**Kick-off: flat wagon for the brick train range**

Children who run our brick-built trains have engines and coaches, but nothing they can load. We will make a short two-axle flat wagon for them, with end railings, side steps, buffers and magnetic couplers. It is sold as a kit. The child builds it, loads it, pushes it along track or floor and takes it apart, all by hand. We may pre-assemble what small hands can't. Volume is 200,000 wagons a year.

It must fit:
- our bricks: studs 4.8 mm across and 1.7 mm high on an 8 mm pitch, plates 3.2 mm high, tubes 6.51 mm outside, bars 3.2 mm
- our track: gauge 37.5 mm, curves down to 320 mm radius at the centre line, points cut for wheels of 16.5 mm tread and 22.9 mm flange diameter
- our other wagons: magnet centre 17 mm above the rail, within 1 mm; either end must couple to any of them

Targets:
- At most 100 mm long, 70 mm wide and 55 mm high, standing on a table; at most 55 g.
- At least 25 open studs at one level for the load.
- No damage from a 10 N press on the middle of the deck, or a 10 N knock on one buffer.
- Two couplers hold together with at least 1.5 N. Each stands 5 N from the strongest coupler in the range.
- It rolls off by itself on a 3 % slope.
- Lifted by the deck, it stays together.
- EN 71-1: nothing that contains a magnet may come free and fit the small-parts cylinder (31.7 mm across), also after the 90 N pull test.

It is used indoors. We have our own moulding hall, toolroom, printing and assembly lines, and suppliers for die casting, turned and pressed metal, wire, springs, magnets, rubber, fasteners and packaging.

---

**What the play and the track demand**

The 10 N press and the wagon's own 0.46 N put about 2.6 N on each wheel. The 10 N knock comes on one buffer, off centre. A coupler sees 5 N in play and 90 N in the safety test. That test, not play, sizes the coupler's joints.

**Eight studs by six, with the axles 24 mm apart**

The flanges are 22.9 mm across, so axles three pitches apart (24 mm) leave 1.1 mm between them. Four pitches would ride more steadily, but the flanges would then reach 27.4 mm from the middle. The buffer stems start at 24.1 mm, in line with the wheels.

A deck of 8 studs (63.8 mm) gives 89.6 mm over the couplers; 10 studs would give 105.6 mm and break the limit. Six studs of width (47.8 mm) cover the wheels and bearings, and the steps bring it to 63.6 mm. Eight studs with the same steps would come to 79.6 mm.

The deck's underside lies 25 mm above the table, 2.1 mm over the flanges. Two wheel holders with 2 x 4 studs and two buffer beams with 2 x 6 fill its length from below. The beams' tops clear the flanges by 0.9 mm, or 0.4 mm with the axles on their notches. The holders' tops end 0.7 mm apart under the middle, so the deck's middle tubes rest on both and carry a press there.

**Axles that run on their points**

A 2 mm axle turning on its full shaft needs a slope of 0.3 x 1.0 / 8.25 = 3.6 % to roll, which is too much. I point the ends and run them in grooves in the holder's side walls. They rub at 0.2 mm radius, and the grooves' 50 degree slope raises the contact force 1.56 times, so 0.3 x 0.2 x 1.56 / 8.25 = 1.1 %.

With the wagon resting on the points, notches in the inner walls stand about 0.3 mm clear of the shaft and catch it if the side walls give. Sprung pedestals with barbs keep the wheelset in when the wagon is lifted.

The axles don't steer. On the 320 mm curve each stands 2.1 degrees askew, which uses about 0.6 mm of the flanges' 1.7 mm side play.

Zinc wheels would add about 15 g and bring the wagon to 62 g. Acetal wheels keep it at 47 g.

**Making either end couple**

A fixed magnet repels half the wagons it meets. Mine is a ring magnetised across, in a drum that turns freely about a crosswise pin, so unlike poles find each other. Two drums should pull with about 2.2 N, an estimate still to be tested. Ferrite of the same size would give about 2.2 x (0.4 / 1.35)² = 0.2 N, so the magnet is neodymium.

The drum sits in a fork that swings 25 degrees each way on an upright pin. Between two of these wagons the tightest curve asks for 8 degrees. The rest is for longer neighbours. Coupled buffers stand 16 mm apart and don't meet on that curve.

**Keeping the magnet on the beam**

Snap-in pivots would be easy to assemble, but a hard pull would free a drum small enough to swallow. Both pivots are therefore steel rivets, set in the factory, and the drum is welded shut. The smallest unit a child can take off with a magnet is the whole buffer beam: 52 x 28.7 x 16.5 mm.

The beam's second row of studs is there for this. A one-row beam would make the unit 8 mm shallower.

The beam's top is six studs wide (47.8 mm) in case buffers break off. With a four-stud top the unit would probably fit the cylinder once one buffer is gone; this one should stay out even without both.

Each stem is tied to the beam by a 4 mm web, an end rib and a cross rib. A block fills the room between stem and top, which the tool couldn't clear, and a slot from behind thins it, though the wall it shares with the end rib stays 3.6 mm thick. A 10 N knock, taken by the web alone, bends it with 10 x 4.1 / (4 x 4.9² / 6) = 2.6 N/mm².

**A load bed one plate up**

The end railings are 1 x 6 plates with a hoop. A centre plate, two cross plates and the clip plates raise most of the rest to the same level; eight deck studs stay open one plate lower. The hoops stand outside the stud grid, 0.2 mm clear of a brick on the end row. That leaves 28 open studs; hoops over the end rows would leave 20. A hoop one brick (9.6 mm) taller would pass the height limit.

Four smooth tiles each lie on a railing and a spacer plate. Two grilles give loads without studs a flat seat.

A footboard moulded onto the wheel holders would be split in two where they meet. Mine is one 47 mm board on two 3.2 mm bars, which snap into the clip plates.

**Moulds, wire and bought parts**

At 200,000 to 800,000 of each piece a year, every plastic piece is injection moulded and coloured right through. Pieces that grip studs are ABS, which is stiff and springs back. Wheels and coupler forks are acetal, which slides well.

Plates pull straight from the tool, with half a degree of draft outside. Many are gated on a stud, so the plates have a shallow recess over each stud place to clear the gate's stub. Railing, wheel holder, buffer beam and fork need side cores.

Axles are cut and pointed, and rivets headed, from stainless wire. Magnets and the rivets' washers are bought.

**Order of building**

The factory presses wheels on axles and snaps them into the holders, welds the magnets into their drums, and rivets drum to fork and fork to beam.

The child presses the buffer beams under the deck first, because their rear rows lie above the wheel holders' outer ends. The wheel holders follow, then the plates and railings, then grilles and tiles. The steps snap in from the sides.

**Check against the brief**

- Size: met, 89.6 x 63.6 x 46.6 mm of 100 x 70 x 55 mm.
- Mass: met, 47 g of 55 g.
- Open studs: met, 28 for the 25 asked.
- Brick fit: to be tested. Studs are 4.82 mm in 4.8 mm of room, for about 2 N a stud by estimate. This needs gripping faces held to 0.01 mm; ordinary moulding scatter of 0.1 mm would make joints loose or stuck. The grilles, with no pin inside, hold least per stud.
- Building and taking apart by hand: to be tried with children. Pulled straight, a buffer beam's 12 studs hold with about 12 x 2 = 24 N, so it has to be pried off, once the wheel holder under its rear row is away.
- Track: met. The wheels have the 16.5 mm tread and 22.9 mm flange that the points are cut for. The flanges have 1.7 mm of side play, and the curve needs 8 of the coupler's 25 degrees.
- Coupler height: met at rest, open at worst; the limits are 16 and 18 mm. It is 17.2 mm with the wagon resting on its axle points, about 17.2 - 0.8 = 16.4 mm with all the coupler's play taken up, and 16.4 - 0.3 = 16.1 mm if a load presses the axles onto their notches, still to be measured on loaded samples. That leaves 0.1 mm for the scatter of wheel, holder, beam, fork and drum together, which must be added up before release; if it takes more, the drum must sit higher in the fork. A drum 0.6 mm lower in the fork would come down to 16.1 - 0.6 = 15.5 mm, 0.5 mm too low.
- Either end couples: met by the turning drum. A magnet at the low end of its tolerance may turn in its ribs, but still finds its pole.
- Coupling force: to be tested, about 2.2 N expected.
- 5 N on a coupler: to be tested. It tips the beam with 5 x 4.4 = 22 N·mm. The rear studs resist with about 6 x 2 x 11.9 = 143 N·mm, if the grip is as estimated.
- 10 N on the deck: to be tested. On a floor, where the flanges carry, the axle sees 2.6 x 5.0 / 0.785 = 17 N/mm², which is little, but the steel points may mark their plastic grooves.
- 10 N on a buffer: to be tested. The web sees only 2.6 N/mm², but the knock also tips the beam with 10 x 6.6 = 66 N·mm, against a stud grip that is only estimated. The beam backs onto the wheel holder after 0.2 mm.
- Rolling on 3 %: to be tested, 1.1 % expected.
- Lifting: to be tested. About 11 N should pull a wheelset out.
- EN 71-1: to be tested on samples, both the pull and the fit in the cylinder. With one buffer broken off, a beam with a four-stud top would probably fit, so the buffer roots are the point to watch. The top's six studs (47.8 mm) should keep the beam out of the cylinder even with both buffers off; samples without buffers must be tried in it.

Trade-offs I accept: nothing re-centres the coupler but the train's pull. The solid footboard, the buffer webs, the blocks over the buffer stems and the shelf under the coupler may show sink marks. The steep shut-offs in the beam and holder tools need hardened inserts and a watch on flash.

design.py (build123d, millimetres) builds the pieces and their assembly, and ends with product, the parts list, where each made piece names the folder of its shop programs. Its other words: bodies: what moves as one, the first standing still; joins: how the copies of a body hold; joints: a tree, each at 0 in the pose drawn; stops: copies that meet at the end of a range; rolls: how it runs on the floor; order: each copy with the way it comes from, and how far; show: about six seconds of the product at work; set: formed after fitting; along: threaded on before the wire is fixed; carries: the load of its use; yearly: how many are made in a year; spec: the ratings, loads, sizes and flows of such a product.

FILE: design.py
"""Brick-built two-axle flat wagon with end railings, side steps, buffers and magnetic couplers."""
from math import cos, radians, sin, tan

from build123d import *


# Brick system standard: pitch 8, plate 3.2, stud and socket 4.8, tube 6.51, bar 3.2
PITCH, PLATE_H, GAP = 8, 3.2, 0.2
SOCKET, ROOF = 4.8, 1.2  # room for a stud between the walls of a plate or in a tube
STUD_GRIP = 0.02  # on the diameter: about 2 N a stud, so that a child can pry the pieces apart
STUD_D, STUD_H = SOCKET + STUD_GRIP, 1.7
GATE_STUB = 0.5  # the most that a gate's stub stands proud
RECESS_D, RECESS_Z = 2.6, STUD_H + GATE_STUB  # in the roof over each stud's place, so that a plate seats on a gated stud
BAR_D = 3.2
TUBE_FLATS, PIN_D, PIN_BORE = 6.51, 3.2, 1.3
TUBE_D = 6.7  # the tube is the system's 6.51 across the flats that meet the studs, and thicker between them to fill
BAR_GRIP, AXLE_GRIP = 0.08, 0.03  # interference; axles are knurled on top of it
PLAY = 0.25  # running clearance of mouldings on the hinge pins
DRAFT = 0.5
SLOPE = tan(radians(DRAFT))
WALL = 1.3
EASE, ROUND, LAND = 0.2, 0.3, 0.5  # small chamfers and steps, edge radii, the flat on a barb

# Layout
DECK_STUDS, CENTRE_STUDS, CROSS_STUDS, RAIL_STUDS, TILE_STUDS, SPACER_STUDS = (8, 6), (2, 6), (1, 4), (1, 6), (2, 1), (1, 1)
DECK_Z = 25
LEVEL_1, LEVEL_2 = DECK_Z + PLATE_H, DECK_Z + 2 * PLATE_H
AXLE_X, CROSS_X, CLIP_X, TILE_X, END_X = (n * PITCH for n in (1.5, 1.5, 2.5, 3, 3.5))
TILE_Y, CLIP_Y, STEP_Y = (n * PITCH for n in (1.5, 2.5, 3.5))
TOP_X = -PITCH / 2  # the tops of wheel holder and buffer beam, from the axle and the pivot under their outer rows

# Railing
RAIL_X, RAIL_DEPTH, RAIL_BAR = (PITCH + GAP) / 2, 3, 1.4  # the hoop stands outside the grid of the studs
RAIL_FOOT_X = PITCH / 2 - ROUND  # its feet reach into the plate
RAIL_H, RAIL_SHOULDER, RAIL_TOP_W, POST_Y = 18.4, 10.8, 32, 7.2

# Grille and clip
SLOT_W = 1.6
CLIP_D, CLIP_NECK = 6.4, 3.6
CLIP_H, CLIP_MOUTH, CLIP_SLIT, CLIP_FLARE = 2, 2.9, 1.6, 30  # the bar strains the jaws 1.1 % as it passes

# Step
BOARD_Z, BOARD_L, BOARD_W, BOARD_T = 13.1, 47, 7.6, 2.6
COLLAR_D, COLLAR_H = 7.4, 2.2
KNOB_D = 4.4  # the hanger's head over the clip

# Wheelset for track of 37.5 gauge
FLANGE_D, FLANGE_T, TREAD_D, TREAD_CONE = 22.9, 1.2, 16.5, 2
WHEEL_Y, WHEEL_W, RIM_T, HUB_D, HUB_L = 16.7, 4.1, 1.5, 5, 3.8
AXLE_D, AXLE_L, AXLE_POINT = 2, 44.4, 0.8
AXLE_Z = FLANGE_D / 2

# Wheel holder, heights from the axle
HOLDER_STUDS, FRAME_STUDS = (2, 4), 3  # the buffer beam lies over the frame's outer row
HOLDER_TOP = DECK_Z - AXLE_Z
FRAME_TOP, FRAME_FOOT, SKIRT_Z, BRIDGE_Z = HOLDER_TOP - PLATE_H, -3, 1.4, 6.2
FRAME_W, WELL_IN, WELL_OUT = 45.6, 16, 21.4
GUARD_TOP_W, GUARD_FOOT_W = 13, 7
SPRING_R, SPRING_Z, LEAF_T, LEAF_SPANS = 15, 7.8, 1, (19, 15, 11)
AXLE_BOX, AXLE_CAP_D, BUCKLE_W, BRACKET_W, BRACKET_H, RELIEF = 6, 3.6, 2.4, 2.6, 5, 0.9
SEAT_D, BEARING_APEX, BEARING_ANGLE = 3, 22.55, 50
PEDESTAL_Y, PEDESTAL_W, PEDESTAL_T, PEDESTAL_GAP, BARB_Z, THROAT = 8, 2.5, 2.5, 2.5, -1, 1.2
YOKE_W = 5.5

# Buffer beam, depths from its top face
BEAM_STUDS, APRON_STUDS = (2, 6), 4  # the wide top is to keep the beam out of the small-parts cylinder if buffers break off
BEAM_T, BEAM_CORNER = 2, 2.5
APRON_H, APRON_T = 14.8, 1.5
BUFFER_Y, BUFFER_DROP, BUFFER_D, STEM_D = 20, 6.6, 12, 5.4
HEAD_X, HEAD_RIM, HEAD_DOME = 6, 1.2, 1.6
STEM_BORE, RIB_H, WEB_T, ROOT_SLOT = 3, 9.6, 4, 4
CHEEK_X, POCKET_H, SHELF_T = 3.5, 7.6, 1.7

# Coupler, from the pivot and from the underside of its eye
SWING = 25
EYE_D, EYE_H = 5.2, POCKET_H - 2 * GAP
EYE_FLAT = EYE_D / 2 - GATE_STUB
EYE_DROP = BEAM_T + GAP + EYE_H
FORK_X, FORK_BACK, FORK_W, FORK_GAP, FORK_NOSE, FORK_H = 6.4, 1.6, 11.2, 8.4, 14.2, 7.6
TAB_X, TAB_ROOT, TAB_DROP, TAB_LIP, TAB_T = 16.4, 14.2, 2.7, 1.4, 1.2
DRUM_X, DRUM_Z, DRUM_D, DRUM_L = 12.6, 5, 8.4, 8
CRADLE_X, CRADLE_H, CRADLE_GAP = 9.8, 3.6, 0.3  # cradle and pocket hold drum and eye in line for the rivets
GROOVE_W, GROOVE_H, GROOVE_RAMP = 2, 0.25, 30  # shallow and ramped, so that the cheeks spring off the tool

# Hinge pins: semi-tubular shoulder rivets in place of the usual snaps, which would free a magnet that can be swallowed
HINGE_D, HINGE_SPAN, HINGE_PLAY = 1.6, 10.2, 0.4  # the span lies between the recesses' floors; end play keeps the rivet from squeezing them
HINGE_L = HINGE_SPAN + HINGE_PLAY  # from head to shoulder
HINGE_TIP_D, HINGE_BORE = 1.2, 0.8  # the tube beyond the shoulder
WASHER_D, WASHER_BORE, WASHER_T = 3, 1.3, 0.3  # DIN 433 for M1.2
RIVET_HEAD_D, RIVET_HEAD_H, RIVET_TAIL_D, RIVET_TAIL_H = 2.8, 0.5, 1.8, 0.25
RIVET_HOLE, RIVET_RECESS, BEARING_R = HINGE_D + 0.1, WASHER_D + GAP, (HINGE_D + PLAY) / 2
RIVET_HEAD = [(r, HINGE_L / 2 + z) for r, z in (
    (0, RIVET_HEAD_H), (RIVET_HEAD_D / 2 - EASE, RIVET_HEAD_H), (RIVET_HEAD_D / 2, RIVET_HEAD_H - EASE), (RIVET_HEAD_D / 2, 0), (HINGE_D / 2, 0))]

# Magnet and its casing
MAGNET_D, MAGNET_BORE, MAGNET_L, MAGNET_GRIP = 6, 2, 5, 0.1
CASE_T, CAP_T, FLOOR_T, CRUSH_RIB_D, CRUSH_RIB_L, DIMPLE_D = 1, 0.9, 1.1, 0.8, 2, 1.9
CUP_L, GATE_X = DRUM_L - CAP_T, -2.8
SPIGOT_H, SPIGOT_PLAY, DIRECTOR_W, DIRECTOR_H = 0.8, 0.1, 0.5, 0.3

ON_BASE = (Align.CENTER, Align.CENTER, Align.MIN)
UPRIGHT, FORWARD = (Align.CENTER, Align.MIN), (Align.MIN, Align.CENTER)


def span(studs):
    return studs * PITCH - GAP


def mirrored(half):
    """A whole outline from its right half."""
    return [*half, *[(-x, y) for x, y in reversed(half)]]


def pocket(nx, ny):
    """Length and width of the room under a plate."""
    return (nx - 1) * PITCH + SOCKET, (ny - 1) * PITCH + SOCKET


def studs(nx, ny, z, x=0):
    with BuildPart() as stud:
        Cylinder(STUD_D / 2, STUD_H, align=ON_BASE)
        fillet(stud.edges().sort_by(Axis.Z)[-1], EASE)
    return [Pos(x, 0, z) * place * stud.part for place in GridLocations(PITCH, PITCH, nx, ny).local_locations]


def plate(nx, ny, studded=True, slotted=False):
    """A system plate: studs above, and below a rim with tubes or pins that grip the studs of the next."""
    with BuildPart() as part:
        with BuildSketch():
            Rectangle(span(nx), span(ny))
        extrude(amount=PLATE_H, taper=DRAFT)
        with BuildSketch():  # underside
            Rectangle(*pocket(nx, ny))
            if nx * ny > 1 and not slotted:
                with GridLocations(PITCH, PITCH, max(nx - 1, 1), max(ny - 1, 1)):
                    if min(nx, ny) > 1:
                        Circle(TUBE_D / 2, mode=Mode.SUBTRACT)
                        Circle(SOCKET / 2)
                        with PolarLocations(TUBE_FLATS / 2, 4, 45):
                            Rectangle(EASE, SOCKET / 2, align=FORWARD)
                    else:
                        Circle(PIN_D / 2, mode=Mode.SUBTRACT)
                        Circle(PIN_BORE / 2)
        extrude(amount=PLATE_H - ROOF, mode=Mode.SUBTRACT)
        if not slotted:
            fillet(part.edges().filter_by_position(Axis.Z, ROOF, PLATE_H - EASE).filter_by(Plane.XY), ROUND)
            with GridLocations(PITCH, PITCH, nx, ny):  # room for a gate's stub
                Cylinder(RECESS_D / 2, RECESS_Z, align=ON_BASE, mode=Mode.SUBTRACT)
        if studded:
            add(studs(nx, ny, PLATE_H))
    return part.part


def make_deck():
    return plate(*DECK_STUDS)


def make_centre_plate():
    return plate(*CENTRE_STUDS)


def make_cross_plate():
    return plate(*CROSS_STUDS)


def make_spacer_plate():
    return plate(*SPACER_STUDS)


def make_tile():
    return plate(*TILE_STUDS, studded=False)


def make_grille():
    with BuildPart() as part:
        add(plate(*TILE_STUDS, studded=False, slotted=True))
        with BuildSketch(Plane.XY.offset(PLATE_H)):
            with GridLocations(0, SOCKET - SLOT_W, 1, 2):
                Rectangle(2 * PITCH, SLOT_W)
        extrude(amount=-ROOF, mode=Mode.SUBTRACT)
    return part.part


def make_clip_plate():
    """Two springy jaws, one pitch out along +y, snap round an upright system bar."""
    with BuildPart() as part:
        add(plate(*SPACER_STUDS))
        with BuildSketch():
            with Locations((0, (SOCKET + WALL) / 2)):
                Rectangle(CLIP_NECK, PITCH / 2, align=UPRIGHT)
            with Locations((0, PITCH)):
                Circle(CLIP_D / 2)
        extrude(amount=CLIP_H, taper=DRAFT)
        with BuildSketch():
            with Locations((0, PITCH)):
                Circle((BAR_D - BAR_GRIP) / 2)
                SlotOverall(PITCH, CLIP_SLIT, rotation=90)
                Rectangle(CLIP_MOUTH, CLIP_D, align=UPRIGHT)
            with Locations((0, PITCH + BAR_D / 2)):  # lead-in
                Polygon(*mirrored([(CLIP_MOUTH / 2, 0), (CLIP_MOUTH / 2 + BAR_D * tan(radians(CLIP_FLARE)), BAR_D)]), align=None)
        extrude(amount=CLIP_H, mode=Mode.SUBTRACT)
        fillet(part.edges().group_by(Axis.Y)[-1], LAND)
    return part.part


def railing_grid():
    """The room over the railing's plate, which stays free for other bricks; its drafted end is the hoop's inner face."""
    with BuildPart() as part:
        with BuildSketch(Plane.XZ):
            Polygon((0, PLATE_H), (RAIL_X, PLATE_H), (RAIL_X + RAIL_H * SLOPE, PLATE_H + RAIL_H), (0, PLATE_H + RAIL_H), align=None)
        extrude(amount=RAIL_STUDS[1] * PITCH, both=True)
    return part.part


def make_railing():
    half = span(RAIL_STUDS[1]) / 2
    side = [(half, -PLATE_H), (half, RAIL_SHOULDER), (RAIL_TOP_W / 2, RAIL_H)]
    with BuildPart() as part:
        with BuildSketch(Plane.YZ.offset(RAIL_FOOT_X)):
            outline = Polygon(*mirrored(side), align=None)
            offset(outline, -RAIL_BAR, kind=Kind.INTERSECTION, mode=Mode.SUBTRACT)
            with GridLocations(2 * POST_Y, 0, 2, 1):
                Rectangle(RAIL_BAR, RAIL_H, align=UPRIGHT)
            split(bisect_by=Plane.XZ, keep=Keep.BOTTOM)
        extrude(amount=RAIL_X + RAIL_DEPTH - RAIL_FOOT_X, dir=(1, 0, 0), taper=DRAFT)
        add(railing_grid(), mode=Mode.SUBTRACT)
        add(plate(*RAIL_STUDS))
    return part.part


def make_step():
    """A studded footboard on two system bars, each held in its clip between a collar and a head."""
    top, collar, tip = BOARD_T, LEVEL_1 - BOARD_Z, LEVEL_2 - BOARD_Z
    knob = collar + CLIP_H + GAP
    with BuildPart() as hanger:
        with BuildSketch(Plane.XZ):
            Polygon((0, top / 2), (BAR_D / 2, top / 2), (BAR_D / 2, collar - COLLAR_H - EASE), (COLLAR_D / 2, collar - COLLAR_H),
                    (COLLAR_D / 2, collar - EASE), (BAR_D / 2, collar), (BAR_D / 2, knob), (KNOB_D / 2, knob),
                    (KNOB_D / 2, tip - EASE), (KNOB_D / 2 - EASE, tip), (0, tip), align=None)
        revolve(axis=Axis.Z)
    with BuildPart() as part:
        with BuildSketch(Plane.XZ):
            Rectangle(BOARD_L, BOARD_T, align=UPRIGHT)
        extrude(amount=BOARD_W / 2, both=True, taper=DRAFT)
        add(studs(6, 1, top - EASE / 2))
        with GridLocations(2 * CLIP_X, 0, 2, 1):
            add(hanger.part)
    return part.part


def make_wheel():
    """Flange on z = 0; the tread is coned and the face is dished round the hub."""
    bore, tread = (AXLE_D - AXLE_GRIP) / 2, TREAD_D / 2
    cone = (WHEEL_W - FLANGE_T) * tan(radians(TREAD_CONE))
    with BuildPart() as part:
        with BuildSketch(Plane.XZ) as section:
            Polygon((bore, 0), (FLANGE_D / 2, 0), (FLANGE_D / 2, FLANGE_T - EASE), (tread, FLANGE_T), (tread - cone, WHEEL_W),
                    (tread - RIM_T, WHEEL_W), (tread - RIM_T - EASE, FLANGE_T), (HUB_D / 2 + EASE, FLANGE_T), (HUB_D / 2, HUB_L), (bore, HUB_L), align=None)
            fillet(section.vertices().filter_by(lambda v: v.X > bore + EASE), ROUND)
        revolve(axis=Axis.Z)
    return part.part


def make_axle():
    """Pointed wire. The knurls at the wheel seats are rolled but drawn plain."""
    with BuildPart() as part:
        Cylinder(AXLE_D / 2, AXLE_L)
        chamfer(part.edges().filter_by(GeomType.CIRCLE), AXLE_POINT)
    return part.part


def holder_block():
    """The drafted outer body of the wheel holder's frame."""
    with BuildPart() as part:
        with BuildSketch(Plane.XY.offset(FRAME_FOOT)):
            Rectangle(span(FRAME_STUDS), FRAME_W)
        extrude(amount=FRAME_TOP - FRAME_FOOT, taper=DRAFT)
    return part.part


def holder_room():
    """The hollow between the wheels."""
    with BuildPart() as part:
        with BuildSketch(Plane.XY.offset(FRAME_FOOT)):
            Rectangle(span(FRAME_STUDS) - 2 * WALL, 2 * (WELL_IN - WALL))
        extrude(amount=HOLDER_TOP - ROOF - FRAME_FOOT, taper=DRAFT)
        with Locations((span(1) / 2 - WALL, 0, FRAME_TOP)):  # the top's outer wall
            Box(2 * PITCH, FRAME_W, PLATE_H, align=(Align.MIN, Align.CENTER, Align.MIN), mode=Mode.SUBTRACT)
    return part.part


def holder_windows():
    """The gaps between the pedestals, open through the top above the barbs."""
    with BuildPart() as part:
        with BuildSketch(Plane.XY.offset(BARB_Z)):
            with GridLocations(0, 2 * PEDESTAL_Y, 1, 2):
                Rectangle(PEDESTAL_GAP, PEDESTAL_W + EASE)
        extrude(amount=HOLDER_TOP - BARB_Z, taper=-DRAFT)
    return part.part


def holder_notches():
    """The hollow curve of the side frames above the springs."""
    with BuildPart() as part:
        with BuildSketch(Plane.XZ.offset(WELL_OUT - 1)):
            with Locations((0, SPRING_Z + SPRING_R)):
                Circle(SPRING_R)
        extrude(amount=PITCH)
        mirror(about=Plane.XZ)
    return part.part


def holder_trim():
    """Dummy leaf spring, brackets, buckle and axle box of one side."""
    face = Plane.XZ.offset(FRAME_W / 2 - EASE)
    with BuildPart() as part:
        for leaf, length in enumerate(LEAF_SPANS, 1):
            with BuildSketch(face):
                with Locations((0, SPRING_Z + SPRING_R)):
                    Circle(SPRING_R + leaf * LEAF_T)
                Rectangle(length, FRAME_TOP - EASE, align=UPRIGHT, mode=Mode.INTERSECT)
            extrude(amount=RELIEF - (leaf - 1) * EASE)
        with BuildSketch(face):
            Rectangle(AXLE_BOX, AXLE_BOX)
            Rectangle(BUCKLE_W, FRAME_TOP, align=UPRIGHT)
            with Locations((0, FRAME_TOP - BRACKET_H / 2)), GridLocations(span(FRAME_STUDS) - BRACKET_W - 2 * EASE, 0, 2, 1):
                Rectangle(BRACKET_W, BRACKET_H)
        extrude(amount=RELIEF + EASE)
        with BuildSketch(face):
            Circle(AXLE_CAP_D / 2)
        extrude(amount=span(DECK_STUDS[1]) / 2 - FRAME_W / 2 + EASE)
    return part.part


def make_wheel_holder():
    """Origin on the axle. Side frames on springy bridges carry the axle's points."""
    length = span(FRAME_STUDS)
    groove = (BEARING_APEX - WELL_OUT + EASE) * tan(radians(BEARING_ANGLE))
    with BuildPart() as bearing:  # a half cone that runs out downward
        with BuildSketch() as vee:
            Polygon((0, WELL_OUT - EASE), (groove, WELL_OUT - EASE), (0, BEARING_APEX), align=None)
        revolve(axis=Axis.Y)
        extrude(vee.sketch + mirror(vee.sketch, Plane.YZ, mode=Mode.PRIVATE), amount=-FRAME_FOOT, dir=(0, 0, -1))
        mirror(about=Plane.XZ)
    with BuildPart() as part:
        add(holder_block())
        with BuildSketch(Plane.XZ):  # skirt, with the axle guards below it
            with Locations((0, SKIRT_Z)):
                Rectangle(2 * length, FRAME_TOP, align=UPRIGHT)
            Polygon(*mirrored([(GUARD_FOOT_W / 2, FRAME_FOOT), (GUARD_TOP_W / 2, SKIRT_Z)]), align=None)
        extrude(amount=FRAME_W, both=True, mode=Mode.INTERSECT)
        with BuildSketch(Plane.XY.offset(FRAME_TOP)):
            with Locations((TOP_X + GAP / 2, 0)):
                Rectangle(span(HOLDER_STUDS[0]) - GAP, span(HOLDER_STUDS[1]))
        extrude(amount=PLATE_H, taper=DRAFT)
        add(studs(*HOLDER_STUDS, HOLDER_TOP, TOP_X))
        add(holder_room(), mode=Mode.SUBTRACT)
        for reach, height in ((length - 2 * WALL, FRAME_TOP), (2 * length, BRIDGE_Z)):  # wheel wells, and arches for the flanges
            with BuildSketch(Plane.XY.offset(FRAME_FOOT)):
                with GridLocations(0, WELL_IN + WELL_OUT, 1, 2):
                    Rectangle(reach, WELL_OUT - WELL_IN)
            extrude(amount=height - FRAME_FOOT, taper=DRAFT, mode=Mode.SUBTRACT)
        with BuildSketch(Plane.XZ):  # overload seats
            Circle(SEAT_D / 2)
            Rectangle(SEAT_D, -FRAME_FOOT, align=(Align.CENTER, Align.MAX))
        extrude(amount=WELL_IN + 1, both=True, mode=Mode.SUBTRACT)
        for foot, width in ((FRAME_FOOT, PEDESTAL_W), (FRAME_TOP, YOKE_W)):
            with BuildSketch(Plane.XY.offset(foot)):  # barbed pedestals keep the axle in, and a yoke ties each pair's roots
                with GridLocations(0, 2 * PEDESTAL_Y, 1, 2):
                    Rectangle(PEDESTAL_GAP + 2 * PEDESTAL_T, width)
            extrude(amount=HOLDER_TOP - ROOF - foot, taper=-DRAFT)
        add(holder_windows(), mode=Mode.SUBTRACT)
        with BuildSketch(Plane.XZ):
            lead = [(SEAT_D / 2, FRAME_FOOT), (THROAT / 2, BARB_Z - LAND), (THROAT / 2, BARB_Z)]
            Polygon(*mirrored(lead), align=None)
        extrude(amount=PEDESTAL_Y + PEDESTAL_W, both=True, mode=Mode.SUBTRACT)
        trim = holder_trim()
        add([trim, trim.rotate(Axis.Z, 180)])
        add([holder_notches(), bearing.part], mode=Mode.SUBTRACT)
    return part.part


def beam_outline():
    with BuildSketch() as outline:
        with Locations((TOP_X, 0)):
            Rectangle(*(span(n) for n in BEAM_STUDS))
        fillet(outline.vertices().group_by(Axis.X)[-1], BEAM_CORNER)
    return outline.sketch


CHEEK_Y = (EYE_D / 2 + CHEEK_X * sin(radians(SWING))) / cos(radians(SWING))  # the cheeks end the coupler's swing


def beam_pocket():
    """The room for the coupler's eye: a round back that locates it, and cheeks that flare by the swing."""
    seat = EYE_D / 2 + CRADLE_GAP
    x, y = -seat * sin(radians(SWING)), seat * cos(radians(SWING))
    with BuildPart() as part:
        with BuildSketch(Plane.XY.offset(-BEAM_T)):
            with BuildLine():
                Polyline((x, -y), (CHEEK_X, -CHEEK_Y), (CHEEK_X, CHEEK_Y), (x, y))
                ThreePointArc((x, y), (-seat, 0), (x, -y))
            make_face()
        extrude(amount=POCKET_H, dir=(0, 0, -1))
        with BuildSketch(Plane.YZ.offset(CHEEK_X)):
            with Locations((0, -BEAM_T - POCKET_H / 2)):
                Rectangle(4 * CHEEK_Y, POCKET_H)
        extrude(amount=PITCH, dir=(-1, 0, 0), taper=DRAFT, mode=Mode.INTERSECT)
    return part.part


def rivet_seat():
    """Hole for a hinge pin, along z about its middle, with recesses for head and washer."""
    with BuildPart() as part:
        Cylinder(RIVET_HOLE / 2, HINGE_SPAN)
        with Locations((0, 0, HINGE_SPAN / 2)):
            Cylinder(RIVET_RECESS / 2, 2 * RIVET_HEAD_H, align=ON_BASE)
        mirror(about=Plane.XY)
    return part.part

def make_buffer_beam():
    """Origin on the coupler's pivot, in the top face; the buffers point along +x."""
    back, half, root = -span(1) / 2, span(APRON_STUDS) / 2, STEM_D / 2 + 2 * EASE
    rib_l, box_y = span(1) - BEAM_CORNER, CHEEK_Y + APRON_T
    box_back = box_y - (CHEEK_X - back) * tan(radians(SWING))
    with BuildPart() as buffer:
        with BuildSketch() as section:
            with BuildLine():
                rim = HEAD_X + HEAD_RIM
                Polyline((rim + HEAD_DOME, 0), (HEAD_X, 0), (HEAD_X, STEM_BORE / 2 - EASE), (back, STEM_BORE / 2), (back, STEM_D / 2),
                         (HEAD_X, STEM_D / 2), (HEAD_X + EASE, BUFFER_D / 2), (rim, BUFFER_D / 2))
                TangentArc((rim + HEAD_DOME, 0), (rim, BUFFER_D / 2), tangent=(0, 1))
            make_face()
            fillet(section.vertices().group_by(Axis.Y)[-1], ROUND)
        revolve(axis=Axis.X)
    with BuildPart() as part:
        with BuildSketch(Plane.XY.offset(-BEAM_T)):  # end rib, and a cross rib to the coupler's box that braces the buffer's root
            with Locations((back + rib_l, half)):
                Rectangle(rib_l, APRON_T, align=Align.MAX)
                Rectangle(APRON_T, half - EYE_D / 2, align=Align.MAX)
        extrude(amount=RIB_H - BEAM_T, dir=(0, 0, -1), taper=DRAFT)
        with BuildSketch(Plane.XY.offset(-BUFFER_DROP)):  # web from the rib to the buffer's stem
            with Locations((back + EASE, half - APRON_T / 2)):
                Rectangle(rib_l - 2 * EASE, BUFFER_Y - STEM_BORE / 2 - half + APRON_T / 2 - EASE, align=Align.MIN)
        extrude(amount=WEB_T / 2, both=True)
        with BuildSketch(Plane.YZ.offset(back)):  # wing
            with Locations((BUFFER_Y - PITCH / 2, -BUFFER_DROP)):
                SlotCenterToCenter(PITCH, STEM_D + 2 * EASE)
            with Locations((BUFFER_Y, -BUFFER_DROP)):
                Circle(STEM_BORE / 2 + EASE, mode=Mode.SUBTRACT)
        extrude(amount=APRON_T - EASE)
        with BuildSketch(Plane.YZ.offset(back)):  # block that fills the room between stem and top, with a slot cored from behind
            with Locations((BUFFER_Y + root, -BEAM_T)):
                Rectangle(BUFFER_Y + root - half + APRON_T / 2, BUFFER_DROP - BEAM_T + EASE, align=Align.MAX)
            with Locations((BUFFER_Y, -BEAM_T)):
                Rectangle(ROOT_SLOT, 2 * (BUFFER_DROP - BEAM_T - root), mode=Mode.SUBTRACT)
            with Locations((BUFFER_Y, -BUFFER_DROP)):
                Circle(STEM_D / 2 - EASE, mode=Mode.SUBTRACT)
        extrude(amount=span(1) + EASE)
        with Locations((0, BUFFER_Y, -BUFFER_DROP)):
            add(buffer.part)
        mirror(about=Plane.XZ)
        with BuildSketch(Plane.XY.offset(-BEAM_T)):  # apron
            with Locations((back, 0)):
                Rectangle(APRON_T, 2 * half, align=FORWARD)
        extrude(amount=APRON_H - BEAM_T, dir=(0, 0, -1), taper=DRAFT)
        with BuildSketch(Plane.XY.offset(-BEAM_T)):  # box round the coupler's eye
            Polygon((back, -box_back), (CHEEK_X, -box_y), (CHEEK_X, box_y), (back, box_back), align=None)
        extrude(amount=POCKET_H + SHELF_T, dir=(0, 0, -1), taper=DRAFT)
        extrude(beam_outline(), amount=-BEAM_T)
        add(studs(*BEAM_STUDS, 0, TOP_X))
        add([beam_pocket(), Pos(0, 0, -BEAM_T - POCKET_H / 2) * rivet_seat()], mode=Mode.SUBTRACT)
    return part.part


def make_coupler_holder():
    """An eye for the upright hinge pin, a hollow arm, and a fork with the slanted uncoupling tab."""
    lean = (TAB_X - FORK_NOSE) / (FORK_H + TAB_DROP)
    foot = [(TAB_ROOT, 0), (TAB_X - TAB_T, -TAB_DROP), (TAB_X, -TAB_DROP)]
    lip, wall = TAB_X - (TAB_DROP + TAB_LIP) * lean, FORK_X + FORK_BACK / 2
    rib = [(wall, 0), (CRADLE_X, 0), (CRADLE_X, CRADLE_H), (wall, CRADLE_H)]
    with BuildPart() as part:
        with BuildSketch(Plane.XZ):
            Polygon((FORK_X, 0), *foot, (FORK_NOSE, FORK_H), (2 * DRUM_X - FORK_NOSE, FORK_H), (FORK_X + EYE_H * SLOPE, EYE_H), align=None)
        extrude(amount=FORK_W / 2, both=True)
        with BuildSketch():  # room for the drum
            with Locations((FORK_X + FORK_BACK, 0)):
                Rectangle(TAB_X, FORK_GAP, align=FORWARD)
        extrude(amount=FORK_H, taper=-DRAFT, mode=Mode.SUBTRACT)
        with BuildSketch(Plane.XY.offset(DRUM_Z)):  # the stub of the drum's gate runs in a ring groove of either cheek
            with Locations((DRUM_X + GATE_X, FORK_GAP / 2 + DRUM_Z * SLOPE)):
                Trapezoid(GROOVE_W + 2 * GROOVE_H / tan(radians(GROOVE_RAMP)), 2 * GROOVE_H, GROOVE_RAMP)
            mirror(about=Plane.XZ)
        revolve(axis=Axis((DRUM_X, 0, DRUM_Z), (0, 1, 0)), mode=Mode.SUBTRACT)
        for outline, width in (([*foot, (lip, TAB_LIP), (TAB_ROOT, TAB_LIP)], FORK_W), (rib, CASE_T)):
            with BuildSketch(Plane.XZ):  # the drum's cradle: the tab's lip, then a rib on the back wall
                Polygon(*outline, align=None)
                with Locations((DRUM_X, DRUM_Z)):
                    Circle(DRUM_D / 2 + CRADLE_GAP, mode=Mode.SUBTRACT)
            extrude(amount=width / 2, both=True)
        add(Plane.XZ * Pos(DRUM_X, DRUM_Z) * rivet_seat(), mode=Mode.SUBTRACT)
        with BuildSketch():
            Circle(EYE_D / 2)
            Rectangle(wall, EYE_D, align=FORWARD)
            split(bisect_by=Plane.YZ.offset(-EYE_FLAT))  # a flat keeps the gate's stub off the beam's pocket
        extrude(amount=EYE_H, taper=DRAFT)
        with BuildSketch():  # core-out
            with Locations((EYE_D / 2, 0)):
                Rectangle(FORK_X - EYE_D / 2, EYE_D - 2 * WALL - EASE, align=FORWARD)
        extrude(amount=FORK_H, taper=-DRAFT, mode=Mode.SUBTRACT)
        with Locations((0, 0, EYE_H)):
            CounterSinkHole(BEARING_R, BEARING_R + ROUND, counter_sink_angle=90)
    return part.part


def make_hinge_pin():
    """As set, head up: the hollow tail is rolled over a washer on the shoulder, so the magnet stays on the beam for good."""
    end, r, tip, bore = HINGE_L / 2, HINGE_D / 2, HINGE_TIP_D / 2, HINGE_BORE / 2
    clinch = end + WASHER_T
    with BuildPart() as part:
        with BuildSketch(Plane.XZ):
            with BuildLine():
                Polyline((bore, -clinch), (bore, -end), (0, -end), *RIVET_HEAD, (r, -end), (tip, -end), (tip, -clinch), (RIVET_TAIL_D / 2, -clinch))
                SagittaArc((RIVET_TAIL_D / 2, -clinch), (bore, -clinch), RIVET_TAIL_H)
            make_face()
        revolve(axis=Axis.Z)
    return part.part


def make_washer():
    """Bought. It lies on the hinge pin's shoulder and stops the rolled tail, so that setting loads no plastic."""
    with BuildPart() as part:
        Cylinder(WASHER_D / 2, WASHER_T, align=ON_BASE)
        Hole(WASHER_BORE / 2)
    return part.part


def make_magnet_cup():
    """Rim on z = 0. Four ribs grip the magnet, and the floor turns on the hinge pin."""
    with BuildPart() as part:
        with BuildSketch():
            Circle(DRUM_D / 2)
        extrude(amount=CUP_L, taper=DRAFT)
        with BuildSketch():
            Circle(DRUM_D / 2 - CASE_T)
        extrude(amount=CUP_L - FLOOR_T, taper=DRAFT, mode=Mode.SUBTRACT)
        with BuildPart():  # crush ribs
            with Locations((0, 0, CUP_L - FLOOR_T - MAGNET_L)), PolarLocations((MAGNET_D - MAGNET_GRIP + CRUSH_RIB_D) / 2, 4):
                Cone(CRUSH_RIB_D / 4, CRUSH_RIB_D / 2, MAGNET_L - CRUSH_RIB_L, align=ON_BASE)
                with Locations((0, 0, MAGNET_L - CRUSH_RIB_L)):
                    Cylinder(CRUSH_RIB_D / 2, CRUSH_RIB_L, align=ON_BASE)
        with Locations((0, 0, CUP_L)):
            CounterSinkHole(BEARING_R, BEARING_R + ROUND, counter_sink_angle=90)
            with Locations((GATE_X, 0)):  # the gate's stub lies in a dimple
                Hole(DIMPLE_D / 2, EASE)
    return part.part


def make_magnet_cap():
    """Seat on z = 0. The spigot centres it in the cup, and the ridge melts into the cup's rim in the ultrasonic weld."""
    with BuildPart() as part:
        with BuildSketch():
            Circle(DRUM_D / 2)
        extrude(amount=-CAP_T)
        with BuildSketch():
            Circle((DRUM_D - SPIGOT_PLAY) / 2 - CASE_T)
        extrude(amount=SPIGOT_H)
        chamfer(part.edges().sort_by(Axis.Z)[-1], EASE)
        with BuildSketch(Plane.XZ):  # energy director, as moulded
            with Locations(((DRUM_D - CASE_T) / 2, 0)):
                Polygon((-DIRECTOR_W / 2, 0), (DIRECTOR_W / 2, 0), (0, DIRECTOR_H), align=None)
        revolve(axis=Axis.Z)
        with Locations((0, 0, SPIGOT_H)):
            CounterSinkHole(BEARING_R, BEARING_R + ROUND, counter_sink_angle=90)
    return part.part


def make_magnet():
    """Bought ring, magnetised across; two pull with 2.2 N through their casings."""
    with BuildPart() as part:
        Cylinder(MAGNET_D / 2, MAGNET_L, align=ON_BASE)
        Hole(MAGNET_BORE / 2)
        fillet(part.edges().filter_by(GeomType.CIRCLE), EASE)
    return part.part


ENDS = [Rot(0, 0, 0), Rot(0, 0, 180)]
CORNERS = [(sx, sy) for sx in (1, -1) for sy in (-1, 1)]
EYE_Z = DECK_Z - EYE_DROP
DRUM = Pos(END_X + DRUM_X, CAP_T - DRUM_L / 2, EYE_Z + DRUM_Z) * Rot(-90, 0, 0)
PINS = [Pos(END_X, 0, EYE_Z + (EYE_H - HINGE_PLAY) / 2), DRUM * Pos(0, 0, DRUM_L / 2 - CAP_T)]  # the upright one hangs by its head

if __name__ == "__main__":
    railing, cross, spacer, tile, grille = make_railing(), make_cross_plate(), make_spacer_plate(), make_tile(), make_grille()
    clip, step, holder, wheel, axle = make_clip_plate(), make_step(), make_wheel_holder(), make_wheel(), make_axle()
    beam, coupler, cup, cap, magnet = make_buffer_beam(), make_coupler_holder(), make_magnet_cup(), make_magnet_cap(), make_magnet()
    pin, washer = make_hinge_pin(), make_washer()
    assembly = Compound(children=[
        Location((0, 0, DECK_Z)) * make_deck(),  # Deck-1
        Location((0, 0, LEVEL_1)) * make_centre_plate(),  # Centre plate-1
        *[end * Pos(END_X, 0, LEVEL_1) * railing for end in ENDS],  # Railing
        *[end * Pos(CROSS_X, 0, LEVEL_1) * cross for end in ENDS],  # Cross plate
        *[Pos(sx * CLIP_X, sy * TILE_Y, LEVEL_1) * spacer for sx, sy in CORNERS],  # Spacer plate
        *[Pos(sx * TILE_X, sy * TILE_Y, LEVEL_2) * tile for sx, sy in CORNERS],  # Tile
        *[end * Pos(0, -TILE_Y, LEVEL_2) * grille for end in ENDS],  # Grille
        *[Pos(sx * CLIP_X, sy * CLIP_Y, LEVEL_1) * Rot(0, 0, 90 - 90 * sy) * clip for sx, sy in CORNERS],  # Clip plate
        *[end * Pos(0, -STEP_Y, BOARD_Z) * step for end in ENDS],  # Step
        *[end * Pos(AXLE_X, 0, AXLE_Z) * holder for end in ENDS],  # Wheel holder
        *[end * Pos(AXLE_X, 0, AXLE_Z) * Rot(90, 0, 0) * axle for end in ENDS],  # Axle
        *[Pos(sx * AXLE_X, sy * WHEEL_Y, AXLE_Z) * Rot(-90 * sy, 0, 0) * wheel for sx, sy in CORNERS],  # Wheel
        *[end * Pos(END_X, 0, DECK_Z) * beam for end in ENDS],  # Buffer beam
        *[end * Pos(END_X, 0, EYE_Z) * coupler for end in ENDS],  # Coupler holder
        *[end * DRUM * cup for end in ENDS],  # Magnet cup
        *[end * DRUM * cap for end in ENDS],  # Magnet cap
        *[end * DRUM * Pos(0, 0, CUP_L - FLOOR_T - MAGNET_L) * magnet for end in ENDS],  # Magnet
        *[end * place * pin for place in PINS for end in ENDS],  # Hinge pin
        *[end * place * Pos(0, 0, -HINGE_L / 2 - WASHER_T) * washer for place in PINS for end in ENDS],  # Washer
    ])


def copies(name, count):
    return [f"{name}-{n}" for n in range(1, count + 1)]


def moulded(name, colour):
    return {"folder": name.lower().replace(" ", "_"), "material": "acetal (POM)" if name in ACETAL else "ABS", "finish": f"{colour} plastic"}


BLACK, YELLOW, WHITE, BLUE = "#16161a", "#f2b632", "#f4f4ee", "#1f4fa0"
COLOURS = {"Deck": YELLOW, "Cross plate": WHITE, "Tile": BLUE} | dict.fromkeys(
    ["Centre plate", "Railing", "Spacer plate", "Grille", "Clip plate", "Step", "Wheel holder", "Wheel",
     "Buffer beam", "Coupler holder", "Magnet cup", "Magnet cap"], BLACK)
ACETAL = ("Wheel", "Coupler holder")
SIDES = [(1, 1, "front"), (2, -1, "rear")]  # copy, sign of x, name
ON_DECK = ["Centre plate-1", *copies("Cross plate", 2), *copies("Spacer plate", 4), *copies("Clip plate", 4), *copies("Railing", 2)]
UP, DOWN = [0, 0, 1], [0, 0, -1]

product = {
    "name": "Brick-built flat wagon",
    "yearly": 200000,
    "pieces": {
        **{name: moulded(name, colour) for name, colour in COLOURS.items()},
        "Axle": {"folder": "axle", "material": "stainless steel 304", "finish": "stainless steel"},
        "Hinge pin": {"folder": "hinge_pin", "material": "stainless steel 304", "finish": "blackened steel", "set": True},
        "Washer": {"bought": "washer DIN 433, 1.3 x 3 x 0.3, A2 200 HV, blackened", "material": "stainless steel 304", "finish": "blackened steel", "grams": 0.014},
        "Magnet": {"bought": "ring magnet 6 x 2 x 5, magnetised across, neodymium N45", "material": "neodymium magnet", "finish": "nickel", "grams": 0.95},
    },
    "bodies": {
        "frame": ["Deck-1"],
        **{f"{end} wheelset": [f"Axle-{n}", f"Wheel-{2 * n - 1}", f"Wheel-{2 * n}"] for n, _, end in SIDES},
        **{f"{end} coupler": [f"Coupler holder-{n}", f"Hinge pin-{n + 2}", f"Washer-{n + 2}"] for n, _, end in SIDES},
        **{f"{end} magnet": [f"Magnet cup-{n}", f"Magnet cap-{n}", f"Magnet-{n}"] for n, _, end in SIDES},
    },
    "joins": [
        *[[copy, "Deck-1", "press"] for copy in ON_DECK + copies("Wheel holder", 2) + copies("Buffer beam", 2)],
        *[[copy, "Centre plate-1", "press"] for copy in copies("Grille", 2)],
        *[[f"Tile-{n}", base, "press"] for n in range(1, 5) for base in (f"Spacer plate-{n}", f"Railing-{(n + 1) // 2}")],
        *[[f"Step-{2 - n % 2}", f"Clip plate-{n}", "snap"] for n in range(1, 5)],
        *[[f"Wheel-{n}", f"Axle-{(n + 1) // 2}", "press"] for n in range(1, 5)],
        *[[f"Hinge pin-{n}", f"Washer-{n}", "stake"] for n in range(1, 5)],  # head and washer keep the pin captive in beam or fork
        *[[f"Magnet-{n}", f"Magnet cup-{n}", "press"] for n in (1, 2)],
        *[[f"Magnet cap-{n}", f"Magnet cup-{n}", "weld"] for n in (1, 2)],  # ultrasonic
        # the barbs only keep the axle from dropping out, and it turns clear of them
        *[[f"Axle-{n}", f"Wheel holder-{n}", "snap"] for n in (1, 2)],
    ],
    "joints": [joint for n, sx, end in SIDES for joint in (
        {"name": f"{end} axle", "type": "hinge", "on": "frame", "moves": f"{end} wheelset", "at": [sx * AXLE_X, 0, AXLE_Z], "axis": [0, 1, 0]},
        {"name": f"{end} swing", "type": "hinge", "on": "frame", "moves": f"{end} coupler", "at": [sx * END_X, 0, EYE_Z + EYE_H / 2], "axis": UP, "range": [-SWING, SWING]},
        {"name": f"{end} flip", "type": "hinge", "on": f"{end} coupler", "moves": f"{end} magnet", "at": [sx * (END_X + DRUM_X), 0, EYE_Z + DRUM_Z], "axis": [0, 1, 0]},
    )],
    "stops": [{"joint": f"{end} swing", "at": at, "between": [f"Coupler holder-{n}", f"Buffer beam-{n}"]} for n, _, end in SIDES for at in (-SWING, SWING)],
    "rolls": {"along": [1, 0, 0], "wheels": [[f"{end} axle", f"Wheel-{2 * n - 1}"] for n, _, end in SIDES]},
    "order": [
        *[group for n, sx, end in SIDES for group in (
            {"group": f"{end} wheelset", "steps": [
                {"put": [f"Axle-{n}"]},
                {"put": [f"Wheel-{2 * n - 1}"], "from": [0, -1, 0], "travel": 10},
                {"put": [f"Wheel-{2 * n}"], "from": [0, 1, 0], "travel": 10}]},
            {"group": f"{end} running gear", "steps": [
                {"put": [f"Wheel holder-{n}"]},
                {"put": [f"@{end} wheelset"], "from": DOWN, "travel": 20}]},
            {"group": f"{end} drum", "steps": [
                {"put": [f"Magnet cup-{n}"]},
                {"put": [f"Magnet-{n}"], "from": [0, -sx, 0], "travel": 10},
                {"put": [f"Magnet cap-{n}"], "from": [0, -sx, 0], "travel": 5}]},
            {"group": f"{end} coupler", "steps": [
                {"put": [f"Coupler holder-{n}"]},
                {"put": [f"@{end} drum"], "from": UP, "travel": 12},
                {"put": [f"Washer-{n + 2}"], "from": [0, -sx, 0], "travel": 5},
                {"put": [f"Hinge pin-{n + 2}"], "from": [0, sx, 0], "travel": 14}]},
            {"group": f"{end} buffers", "steps": [
                {"put": [f"Buffer beam-{n}"]},
                {"put": [f"@{end} coupler"], "from": [sx, 0, 0], "travel": 14},
                {"put": [f"Washer-{n}"], "from": DOWN, "travel": 5},
                {"put": [f"Hinge pin-{n}"], "from": UP, "travel": 14}]},
        )],
        {"put": ["Deck-1"]},
        *[{"put": [f"@{end} {group}"], "from": DOWN, "travel": 30} for group in ("buffers", "running gear") for _, _, end in SIDES],
        *[{"put": [copy], "from": UP, "travel": 10} for copy in ON_DECK],
        {"put": copies("Grille", 2) + copies("Tile", 4), "from": UP, "travel": 20},
        *[{"put": [f"Step-{n}"], "from": [0, -sx, 0], "travel": 10} for n, sx, _ in SIDES],
    ],
    "show": [
        {"move": {"roll": 70}, "seconds": 1.5},
        {"move": {"front flip": 180, "rear flip": 180}, "seconds": 1},
        {"move": {"front swing": SWING, "rear swing": -SWING}, "seconds": 0.7},
        {"move": {"front swing": -SWING, "rear swing": SWING}, "seconds": 1},
        {"move": {"front swing": 0, "rear swing": 0}, "seconds": 0.6},
        {"move": {"roll": 0}, "seconds": 1.5},
    ],
    "carries": [{"on": ["Centre plate-1"], "newtons": 10}],
    "spec": {"size": [90, 64, 47], "grams": 47, "loads": [
        {"on": "Magnet cup-1", "newtons": 5, "way": [1, 0, 0]},  # the strongest coupler that may pull on it
        {"on": "Buffer beam-1", "newtons": 10, "way": [-1, 0, 0], "at": [END_X + HEAD_X + HEAD_RIM + HEAD_DOME, BUFFER_Y, DECK_Z - BUFFER_DROP]},  # a knock on one buffer
    ]},
}
